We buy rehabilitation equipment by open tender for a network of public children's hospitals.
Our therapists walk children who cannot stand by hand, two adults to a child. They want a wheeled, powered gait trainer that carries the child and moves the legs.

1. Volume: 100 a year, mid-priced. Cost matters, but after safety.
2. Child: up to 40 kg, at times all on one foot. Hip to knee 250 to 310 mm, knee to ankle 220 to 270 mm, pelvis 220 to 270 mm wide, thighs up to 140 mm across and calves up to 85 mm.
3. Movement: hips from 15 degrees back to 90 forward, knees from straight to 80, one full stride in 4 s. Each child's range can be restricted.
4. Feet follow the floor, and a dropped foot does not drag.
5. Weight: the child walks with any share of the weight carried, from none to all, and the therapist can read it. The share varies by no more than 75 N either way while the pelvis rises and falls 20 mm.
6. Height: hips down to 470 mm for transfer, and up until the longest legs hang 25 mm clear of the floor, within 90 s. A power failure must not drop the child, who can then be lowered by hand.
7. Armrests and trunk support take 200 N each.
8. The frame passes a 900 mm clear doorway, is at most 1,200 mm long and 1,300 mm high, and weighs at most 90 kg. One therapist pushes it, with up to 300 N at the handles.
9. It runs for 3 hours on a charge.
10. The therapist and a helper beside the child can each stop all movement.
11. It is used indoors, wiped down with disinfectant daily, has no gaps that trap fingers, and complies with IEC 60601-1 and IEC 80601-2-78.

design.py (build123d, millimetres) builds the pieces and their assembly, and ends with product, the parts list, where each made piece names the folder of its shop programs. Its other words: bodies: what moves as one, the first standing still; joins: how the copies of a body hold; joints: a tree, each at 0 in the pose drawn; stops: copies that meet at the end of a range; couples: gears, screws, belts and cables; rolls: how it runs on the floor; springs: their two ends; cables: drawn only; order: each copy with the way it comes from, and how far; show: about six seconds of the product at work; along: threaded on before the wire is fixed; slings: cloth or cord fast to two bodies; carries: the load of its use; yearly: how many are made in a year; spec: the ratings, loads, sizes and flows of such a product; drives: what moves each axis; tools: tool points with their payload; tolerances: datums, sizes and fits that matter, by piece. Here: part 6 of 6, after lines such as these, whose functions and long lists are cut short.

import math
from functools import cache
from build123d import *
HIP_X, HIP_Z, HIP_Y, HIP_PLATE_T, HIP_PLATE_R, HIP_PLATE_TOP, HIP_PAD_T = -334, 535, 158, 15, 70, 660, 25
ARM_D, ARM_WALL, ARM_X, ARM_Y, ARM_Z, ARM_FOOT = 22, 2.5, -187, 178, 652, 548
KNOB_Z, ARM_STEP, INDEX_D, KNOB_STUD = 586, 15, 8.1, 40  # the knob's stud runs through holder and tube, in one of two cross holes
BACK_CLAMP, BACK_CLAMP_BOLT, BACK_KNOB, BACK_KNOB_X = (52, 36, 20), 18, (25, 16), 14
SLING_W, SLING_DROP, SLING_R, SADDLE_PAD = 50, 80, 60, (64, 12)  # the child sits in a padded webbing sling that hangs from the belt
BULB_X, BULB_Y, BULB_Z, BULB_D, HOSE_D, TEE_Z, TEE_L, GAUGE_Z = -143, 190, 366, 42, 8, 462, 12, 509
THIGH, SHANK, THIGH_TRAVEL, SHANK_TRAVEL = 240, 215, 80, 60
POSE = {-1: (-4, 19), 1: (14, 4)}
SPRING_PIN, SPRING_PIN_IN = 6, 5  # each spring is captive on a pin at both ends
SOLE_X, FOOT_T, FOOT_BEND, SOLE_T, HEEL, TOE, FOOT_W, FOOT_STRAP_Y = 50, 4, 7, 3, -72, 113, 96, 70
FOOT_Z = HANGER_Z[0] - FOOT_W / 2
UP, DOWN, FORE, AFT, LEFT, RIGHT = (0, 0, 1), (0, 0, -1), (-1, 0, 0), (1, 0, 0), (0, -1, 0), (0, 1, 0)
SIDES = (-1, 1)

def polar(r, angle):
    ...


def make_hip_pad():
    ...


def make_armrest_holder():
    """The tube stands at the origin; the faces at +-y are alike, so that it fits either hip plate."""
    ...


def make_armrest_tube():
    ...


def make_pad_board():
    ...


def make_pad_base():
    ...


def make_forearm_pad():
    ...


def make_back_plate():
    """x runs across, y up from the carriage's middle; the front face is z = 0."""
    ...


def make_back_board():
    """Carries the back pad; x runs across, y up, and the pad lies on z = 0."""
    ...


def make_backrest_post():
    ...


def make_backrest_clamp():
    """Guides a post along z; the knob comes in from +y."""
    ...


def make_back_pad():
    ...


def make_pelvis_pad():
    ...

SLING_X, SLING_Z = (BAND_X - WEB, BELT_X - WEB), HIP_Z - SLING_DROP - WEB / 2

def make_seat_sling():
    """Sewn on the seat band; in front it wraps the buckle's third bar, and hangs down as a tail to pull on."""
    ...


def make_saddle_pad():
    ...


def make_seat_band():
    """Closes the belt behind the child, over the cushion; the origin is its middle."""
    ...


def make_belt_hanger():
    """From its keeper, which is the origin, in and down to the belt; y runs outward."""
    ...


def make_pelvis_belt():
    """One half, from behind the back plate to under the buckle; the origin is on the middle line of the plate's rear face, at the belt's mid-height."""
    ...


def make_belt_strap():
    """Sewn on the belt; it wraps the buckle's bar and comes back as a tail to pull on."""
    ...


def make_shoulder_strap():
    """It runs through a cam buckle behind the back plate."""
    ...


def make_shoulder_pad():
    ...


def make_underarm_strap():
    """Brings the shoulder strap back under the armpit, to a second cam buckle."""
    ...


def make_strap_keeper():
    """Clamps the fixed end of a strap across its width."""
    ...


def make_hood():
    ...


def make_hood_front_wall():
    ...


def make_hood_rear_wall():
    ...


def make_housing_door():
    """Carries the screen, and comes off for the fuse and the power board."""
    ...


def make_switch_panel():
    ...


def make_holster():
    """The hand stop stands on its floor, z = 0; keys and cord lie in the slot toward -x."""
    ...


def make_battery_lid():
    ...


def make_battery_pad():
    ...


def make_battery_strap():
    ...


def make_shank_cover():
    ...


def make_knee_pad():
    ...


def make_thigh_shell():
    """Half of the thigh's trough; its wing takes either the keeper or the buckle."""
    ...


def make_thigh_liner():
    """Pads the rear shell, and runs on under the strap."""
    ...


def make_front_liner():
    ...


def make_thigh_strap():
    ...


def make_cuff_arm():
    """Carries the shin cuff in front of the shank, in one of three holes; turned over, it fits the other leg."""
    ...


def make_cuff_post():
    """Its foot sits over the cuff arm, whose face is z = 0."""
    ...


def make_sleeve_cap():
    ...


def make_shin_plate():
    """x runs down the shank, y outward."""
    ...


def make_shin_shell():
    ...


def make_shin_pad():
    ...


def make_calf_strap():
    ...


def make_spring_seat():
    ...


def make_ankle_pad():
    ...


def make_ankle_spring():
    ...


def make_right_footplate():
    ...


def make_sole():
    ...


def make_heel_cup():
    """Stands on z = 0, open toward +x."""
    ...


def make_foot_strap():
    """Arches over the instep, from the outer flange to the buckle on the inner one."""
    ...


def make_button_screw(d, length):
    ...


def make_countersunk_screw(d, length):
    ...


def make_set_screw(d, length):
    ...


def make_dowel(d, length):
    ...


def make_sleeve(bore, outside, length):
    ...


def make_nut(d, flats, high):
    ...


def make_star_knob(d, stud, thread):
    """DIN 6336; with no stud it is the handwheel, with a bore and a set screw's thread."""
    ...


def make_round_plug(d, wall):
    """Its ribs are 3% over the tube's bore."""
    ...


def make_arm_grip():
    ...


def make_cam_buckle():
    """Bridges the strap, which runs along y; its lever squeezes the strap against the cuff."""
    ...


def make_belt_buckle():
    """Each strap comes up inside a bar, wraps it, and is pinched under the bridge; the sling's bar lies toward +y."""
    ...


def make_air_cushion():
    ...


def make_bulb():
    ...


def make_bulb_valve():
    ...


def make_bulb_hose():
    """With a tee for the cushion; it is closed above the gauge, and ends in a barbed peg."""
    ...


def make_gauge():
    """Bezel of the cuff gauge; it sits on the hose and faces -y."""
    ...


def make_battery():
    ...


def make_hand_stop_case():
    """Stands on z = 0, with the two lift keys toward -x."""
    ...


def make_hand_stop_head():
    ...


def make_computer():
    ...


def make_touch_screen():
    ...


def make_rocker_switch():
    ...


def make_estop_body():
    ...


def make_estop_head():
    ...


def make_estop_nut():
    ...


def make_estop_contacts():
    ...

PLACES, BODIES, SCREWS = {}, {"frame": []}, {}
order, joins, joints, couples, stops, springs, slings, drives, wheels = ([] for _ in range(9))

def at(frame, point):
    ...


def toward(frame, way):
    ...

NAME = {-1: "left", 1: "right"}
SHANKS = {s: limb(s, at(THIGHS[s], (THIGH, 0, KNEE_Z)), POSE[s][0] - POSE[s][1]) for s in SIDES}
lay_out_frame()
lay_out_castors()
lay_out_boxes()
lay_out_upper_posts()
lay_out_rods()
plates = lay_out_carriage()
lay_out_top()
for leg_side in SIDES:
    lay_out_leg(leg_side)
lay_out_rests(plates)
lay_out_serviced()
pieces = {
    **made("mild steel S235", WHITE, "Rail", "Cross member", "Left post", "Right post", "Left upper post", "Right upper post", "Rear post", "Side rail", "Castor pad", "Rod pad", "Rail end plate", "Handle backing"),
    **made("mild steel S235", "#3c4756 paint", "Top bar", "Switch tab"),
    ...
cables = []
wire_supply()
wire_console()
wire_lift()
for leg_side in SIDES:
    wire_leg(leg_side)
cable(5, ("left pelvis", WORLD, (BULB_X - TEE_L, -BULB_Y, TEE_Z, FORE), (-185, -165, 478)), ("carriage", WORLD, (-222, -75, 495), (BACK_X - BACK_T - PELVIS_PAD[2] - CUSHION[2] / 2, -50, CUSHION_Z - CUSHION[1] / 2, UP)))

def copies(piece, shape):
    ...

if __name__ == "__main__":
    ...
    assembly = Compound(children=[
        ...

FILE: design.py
        *copies("Short spring pin", make_dowel(SPRING_PIN, 10)),  # Short spring pin
        *copies("Set screw M6x35", make_set_screw(6, 35)),  # Set screw M6x35
        *copies("Nut M6", make_nut(6, 10, 5.2)),  # Nut M6
        *copies("Heel cup", make_heel_cup()),  # Heel cup
        *copies("Countersunk screw M4x8", make_countersunk_screw(4, 8)),  # Countersunk screw M4x8
        *copies("Cam buckle", make_cam_buckle()),  # Cam buckle
        *copies("Button screw M3x8", make_button_screw(3, 8)),  # Button screw M3x8
        *copies("Foot strap", make_foot_strap()),  # Foot strap
        *copies("Strap keeper", make_strap_keeper()),  # Strap keeper
        *copies("Sole", make_sole()),  # Sole
        *copies("Ankle pad", make_ankle_pad()),  # Ankle pad
        *copies("Ankle spring", make_ankle_spring()),  # Ankle spring
        *copies("Spring seat", make_spring_seat()),  # Spring seat
        *copies("Long spring pin", make_dowel(SPRING_PIN, 24)),  # Long spring pin
        *copies("Button screw M4x20, nylon patch", make_button_screw(4, 20)),  # Button screw M4x20, nylon patch
        *copies("Button screw M6x16", make_button_screw(6, 16)),  # Button screw M6x16
        *copies("Cuff arm", make_cuff_arm()),  # Cuff arm
        *copies("Shank cover", make_shank_cover()),  # Shank cover
        *copies("Knee pad", make_knee_pad()),  # Knee pad
        *copies("Thigh shell", make_thigh_shell()),  # Thigh shell
        *copies("Countersunk screw M5x12", make_countersunk_screw(5, 12)),  # Countersunk screw M5x12
        *copies("Thigh strap", make_thigh_strap()),  # Thigh strap
        *copies("Thigh liner", make_thigh_liner()),  # Thigh liner
        *copies("Front liner", make_front_liner()),  # Front liner
        *copies("Shin shell", make_shin_shell()),  # Shin shell
        *copies("Shin pad", make_shin_pad()),  # Shin pad
        *copies("Calf strap", make_calf_strap()),  # Calf strap
        *copies("Shin plate", make_shin_plate()),  # Shin plate
        *copies("Washer M4", make_sleeve(4.3, 9, 0.8)),  # Washer M4
        *copies("Button screw M4x12", make_button_screw(4, 12)),  # Button screw M4x12
        *copies("Cuff post", make_cuff_post()),  # Cuff post
        *copies("Button screw M6x20, nylon patch", make_button_screw(6, 20)),  # Button screw M6x20, nylon patch
        *copies("Sleeve cap", make_sleeve_cap()),  # Sleeve cap
        *copies("Cuff knob", make_star_knob(40, 35, 8)),  # Cuff knob
        *copies("Button screw M5x25, nylon patch", make_button_screw(5, 25)),  # Button screw M5x25, nylon patch
        *copies("Right footplate", make_right_footplate()),  # Right footplate
        *copies("Armrest holder", make_armrest_holder()),  # Armrest holder
        *copies("Button screw M6x25, nylon patch", make_button_screw(6, 25)),  # Button screw M6x25, nylon patch
        *copies("Armrest tube", make_armrest_tube()),  # Armrest tube
        *copies("Pad board", make_pad_board()),  # Pad board
        *copies("Arm grip", make_arm_grip()),  # Arm grip
        *copies("Armrest plug", make_round_plug(ARM_D, ARM_WALL)),  # Armrest plug
        *copies("Pad base", make_pad_base()),  # Pad base
        *copies("Forearm pad", make_forearm_pad()),  # Forearm pad
        *copies("Button screw M4x30, nylon patch", make_button_screw(4, 30)),  # Button screw M4x30, nylon patch
        *copies("Washer M8", make_sleeve(8.4, 16, 1.6)),  # Washer M8
        *copies("Armrest knob", make_star_knob(40, KNOB_STUD, 8)),  # Armrest knob
        *copies("Belt hanger", make_belt_hanger()),  # Belt hanger
        *copies("Hip pad", make_hip_pad()),  # Hip pad
        *copies("Back plate", make_back_plate()),  # Back plate
        *copies("Back board", make_back_board()),  # Back board
        *copies("Backrest post", make_backrest_post()),  # Backrest post
        *copies("Backrest clamp", make_backrest_clamp()),  # Backrest clamp
        *copies("Backrest knob", make_star_knob(*BACK_KNOB, 6)),  # Backrest knob
        *copies("Seat band", make_seat_band()),  # Seat band
        *copies("Seat sling", make_seat_sling()),  # Seat sling
        *copies("Saddle pad", make_saddle_pad()),  # Saddle pad
        *copies("Belt buckle", make_belt_buckle()),  # Belt buckle
        *copies("Pelvis belt", make_pelvis_belt()),  # Pelvis belt
        *copies("Belt strap", make_belt_strap()),  # Belt strap
        *copies("Shoulder strap", make_shoulder_strap()),  # Shoulder strap
        *copies("Shoulder pad", make_shoulder_pad()),  # Shoulder pad
        *copies("Underarm strap", make_underarm_strap()),  # Underarm strap
        *copies("Pelvis pad", make_pelvis_pad()),  # Pelvis pad
        *copies("Air cushion", make_air_cushion()),  # Air cushion
        *copies("Back pad", make_back_pad()),  # Back pad
        *copies("Inflation bulb", make_bulb()),  # Inflation bulb
        *copies("Bulb valve", make_bulb_valve()),  # Bulb valve
        *copies("Bulb hose", make_bulb_hose()),  # Bulb hose
        *copies("Cushion gauge", make_gauge()),  # Cushion gauge
        *copies("Housing door", make_housing_door()),  # Housing door
        *copies("Touch screen", make_touch_screen()),  # Touch screen
        *copies("Computer", make_computer()),  # Computer
        *copies("Hood", make_hood()),  # Hood
        *copies("Hood front wall", make_hood_front_wall()),  # Hood front wall
        *copies("Hood rear wall", make_hood_rear_wall()),  # Hood rear wall
        *copies("Switch panel", make_switch_panel()),  # Switch panel
        *copies("Main switch", make_rocker_switch()),  # Main switch
        *copies("Stop button body", make_estop_body()),  # Stop button body
        *copies("Stop button head", make_estop_head()),  # Stop button head
        *copies("Stop button nut", make_estop_nut()),  # Stop button nut
        *copies("Stop button contacts", make_estop_contacts()),  # Stop button contacts
        *copies("Hand stop case", make_hand_stop_case()),  # Hand stop case
        *copies("Hand stop head", make_hand_stop_head()),  # Hand stop head
        *copies("Holster", make_holster()),  # Holster
        *copies("Countersunk screw M5x20", make_countersunk_screw(5, 20)),  # Countersunk screw M5x20
        *copies("Battery", make_battery()),  # Battery
        *copies("Battery strap", make_battery_strap()),  # Battery strap
        *copies("Battery pad", make_battery_pad()),  # Battery pad
        *copies("Button screw M4x6, nylon patch", make_button_screw(4, 6)),  # Button screw M4x6, nylon patch
        *copies("Battery lid", make_battery_lid()),  # Battery lid
    ])


# Hip flexion, knee flexion and toe lift in twelve beats from one heel strike to the next; in swing the springs hold the foot level
GAIT = [(22, 4, 0), (20, 11, -8), (15, 12, -3), (8, 9, 1), (1, 6, 5), (-6, 6, 12), (-11, 10, 18), (-9, 34, 18), (4, 64, 4), (22, 72, 0), (33, 54, 0), (31, 24, 0)]
STEP_ROLL = 42


def sole_depth(hip, knee, ankle):
    """How far the lowest point of the sole lies under the hip axis."""
    along, up = polar(1, hip - knee + ankle)
    return polar(THIGH, hip)[0] + polar(SHANK, hip - knee)[0] + max((SOLE_X + FOOT_T + SOLE_T) * along - end * up for end in (HEEL, TOE))


def legs_at(beat):
    k, part = int(beat), beat % 1
    return [[a + part * (b - a) for a, b in zip(GAIT[n % 12], GAIT[(n + 1) % 12])] for n in (k, k + 6)]


def stand(beat):
    """The lift at which one sole is on the floor."""
    return max(sole_depth(*leg) for leg in legs_at(beat)) + 1.3 - HIP_Z


BEATS = [k / 2 for k in range(27)]
WALK_SAG = 30  # the springs then take 200 N of the child's weight
WALK_LIFT = round((min(map(stand, BEATS)) + max(map(stand, BEATS))) / 2) + WALK_SAG


def stride(beat):
    """The nut stays where it is, and the pelvis floats on the springs over the leg that stands."""
    angles = {f"{NAME[s]} {joint}": angle - posed for s, leg in zip(SIDES, legs_at(beat)) for joint, angle, posed in zip(("hip", "knee", "ankle"), leg, (*POSE[s], 0))}
    return {"move": {**angles, "roll": STEP_ROLL * beat, "lift": WALK_LIFT, "float": round(stand(beat) - WALK_LIFT, 1)}, **({"seconds": 0.2, "steady": True} if beat else {"seconds": 1})}


LEG_KG = 2.7  # a 40 kg child's leg weighs 6.4 kg, which at the footplate loads the hip like this
product = {
    "name": "Children's lower limb gait rehabilitation exoskeleton frame",
    "yearly": 100,
    "pieces": pieces,
    "bodies": BODIES,
    "joins": joins,
    "joints": joints,
    "stops": stops,
    "couples": couples,
    "springs": springs,
    "slings": slings,
    "drives": drives,
    "cables": cables,
    "order": order,
    "tolerances": {"together": [[f"{NAME[s].title()} footplate", "Ankle hanger"] for s in SIDES]},  # the foot's dowel holes are reamed in line, with the two screwed together
    "rolls": {"along": FORE, "wheels": wheels},
    "tools": [{"on": "Seat sling-1", "at": [sum(SLING_X) / 2, 0, HIP_Z - SLING_DROP], "payload_kg": 40},
              *({"on": f"{NAME[s].title()} footplate-1", "at": at(SHANKS[s], (SHANK + SOLE_X, 0, FOOT_Z)), "payload_kg": LEG_KG} for s in SIDES)],
    "carries": [{"on": ["Seat sling-1"], "newtons": 400}],
    "show": [{"move": {"lift": 120}, "seconds": 0.8}, *map(stride, BEATS)],
    "spec": {"size": [1080, 828, 1180], "grams": 69000, "volts": 25.6, "watts": 120, "run_hours": 3,
             "loads": [{"on": "Left footplate-1", "newtons": 400, "way": DOWN, "at": at(SHANKS[-1], (SHANK + SOLE_X, 0, FOOT_Z))},  # the whole child on one foot
                       {"on": "Shin shell-1", "newtons": 350, "way": toward(SHANKS[-1], LEFT)},  # the knee's rated torque
                       {"on": "Pad board-1", "newtons": 200, "way": DOWN}],
             "flows": [{"of": "air", "bar": 0.2, "in": [BULB_X, -BULB_Y, BULB_Z], "out": [BULB_X - TEE_L + 2, -BULB_Y, TEE_Z], "bore": 2}]},
}
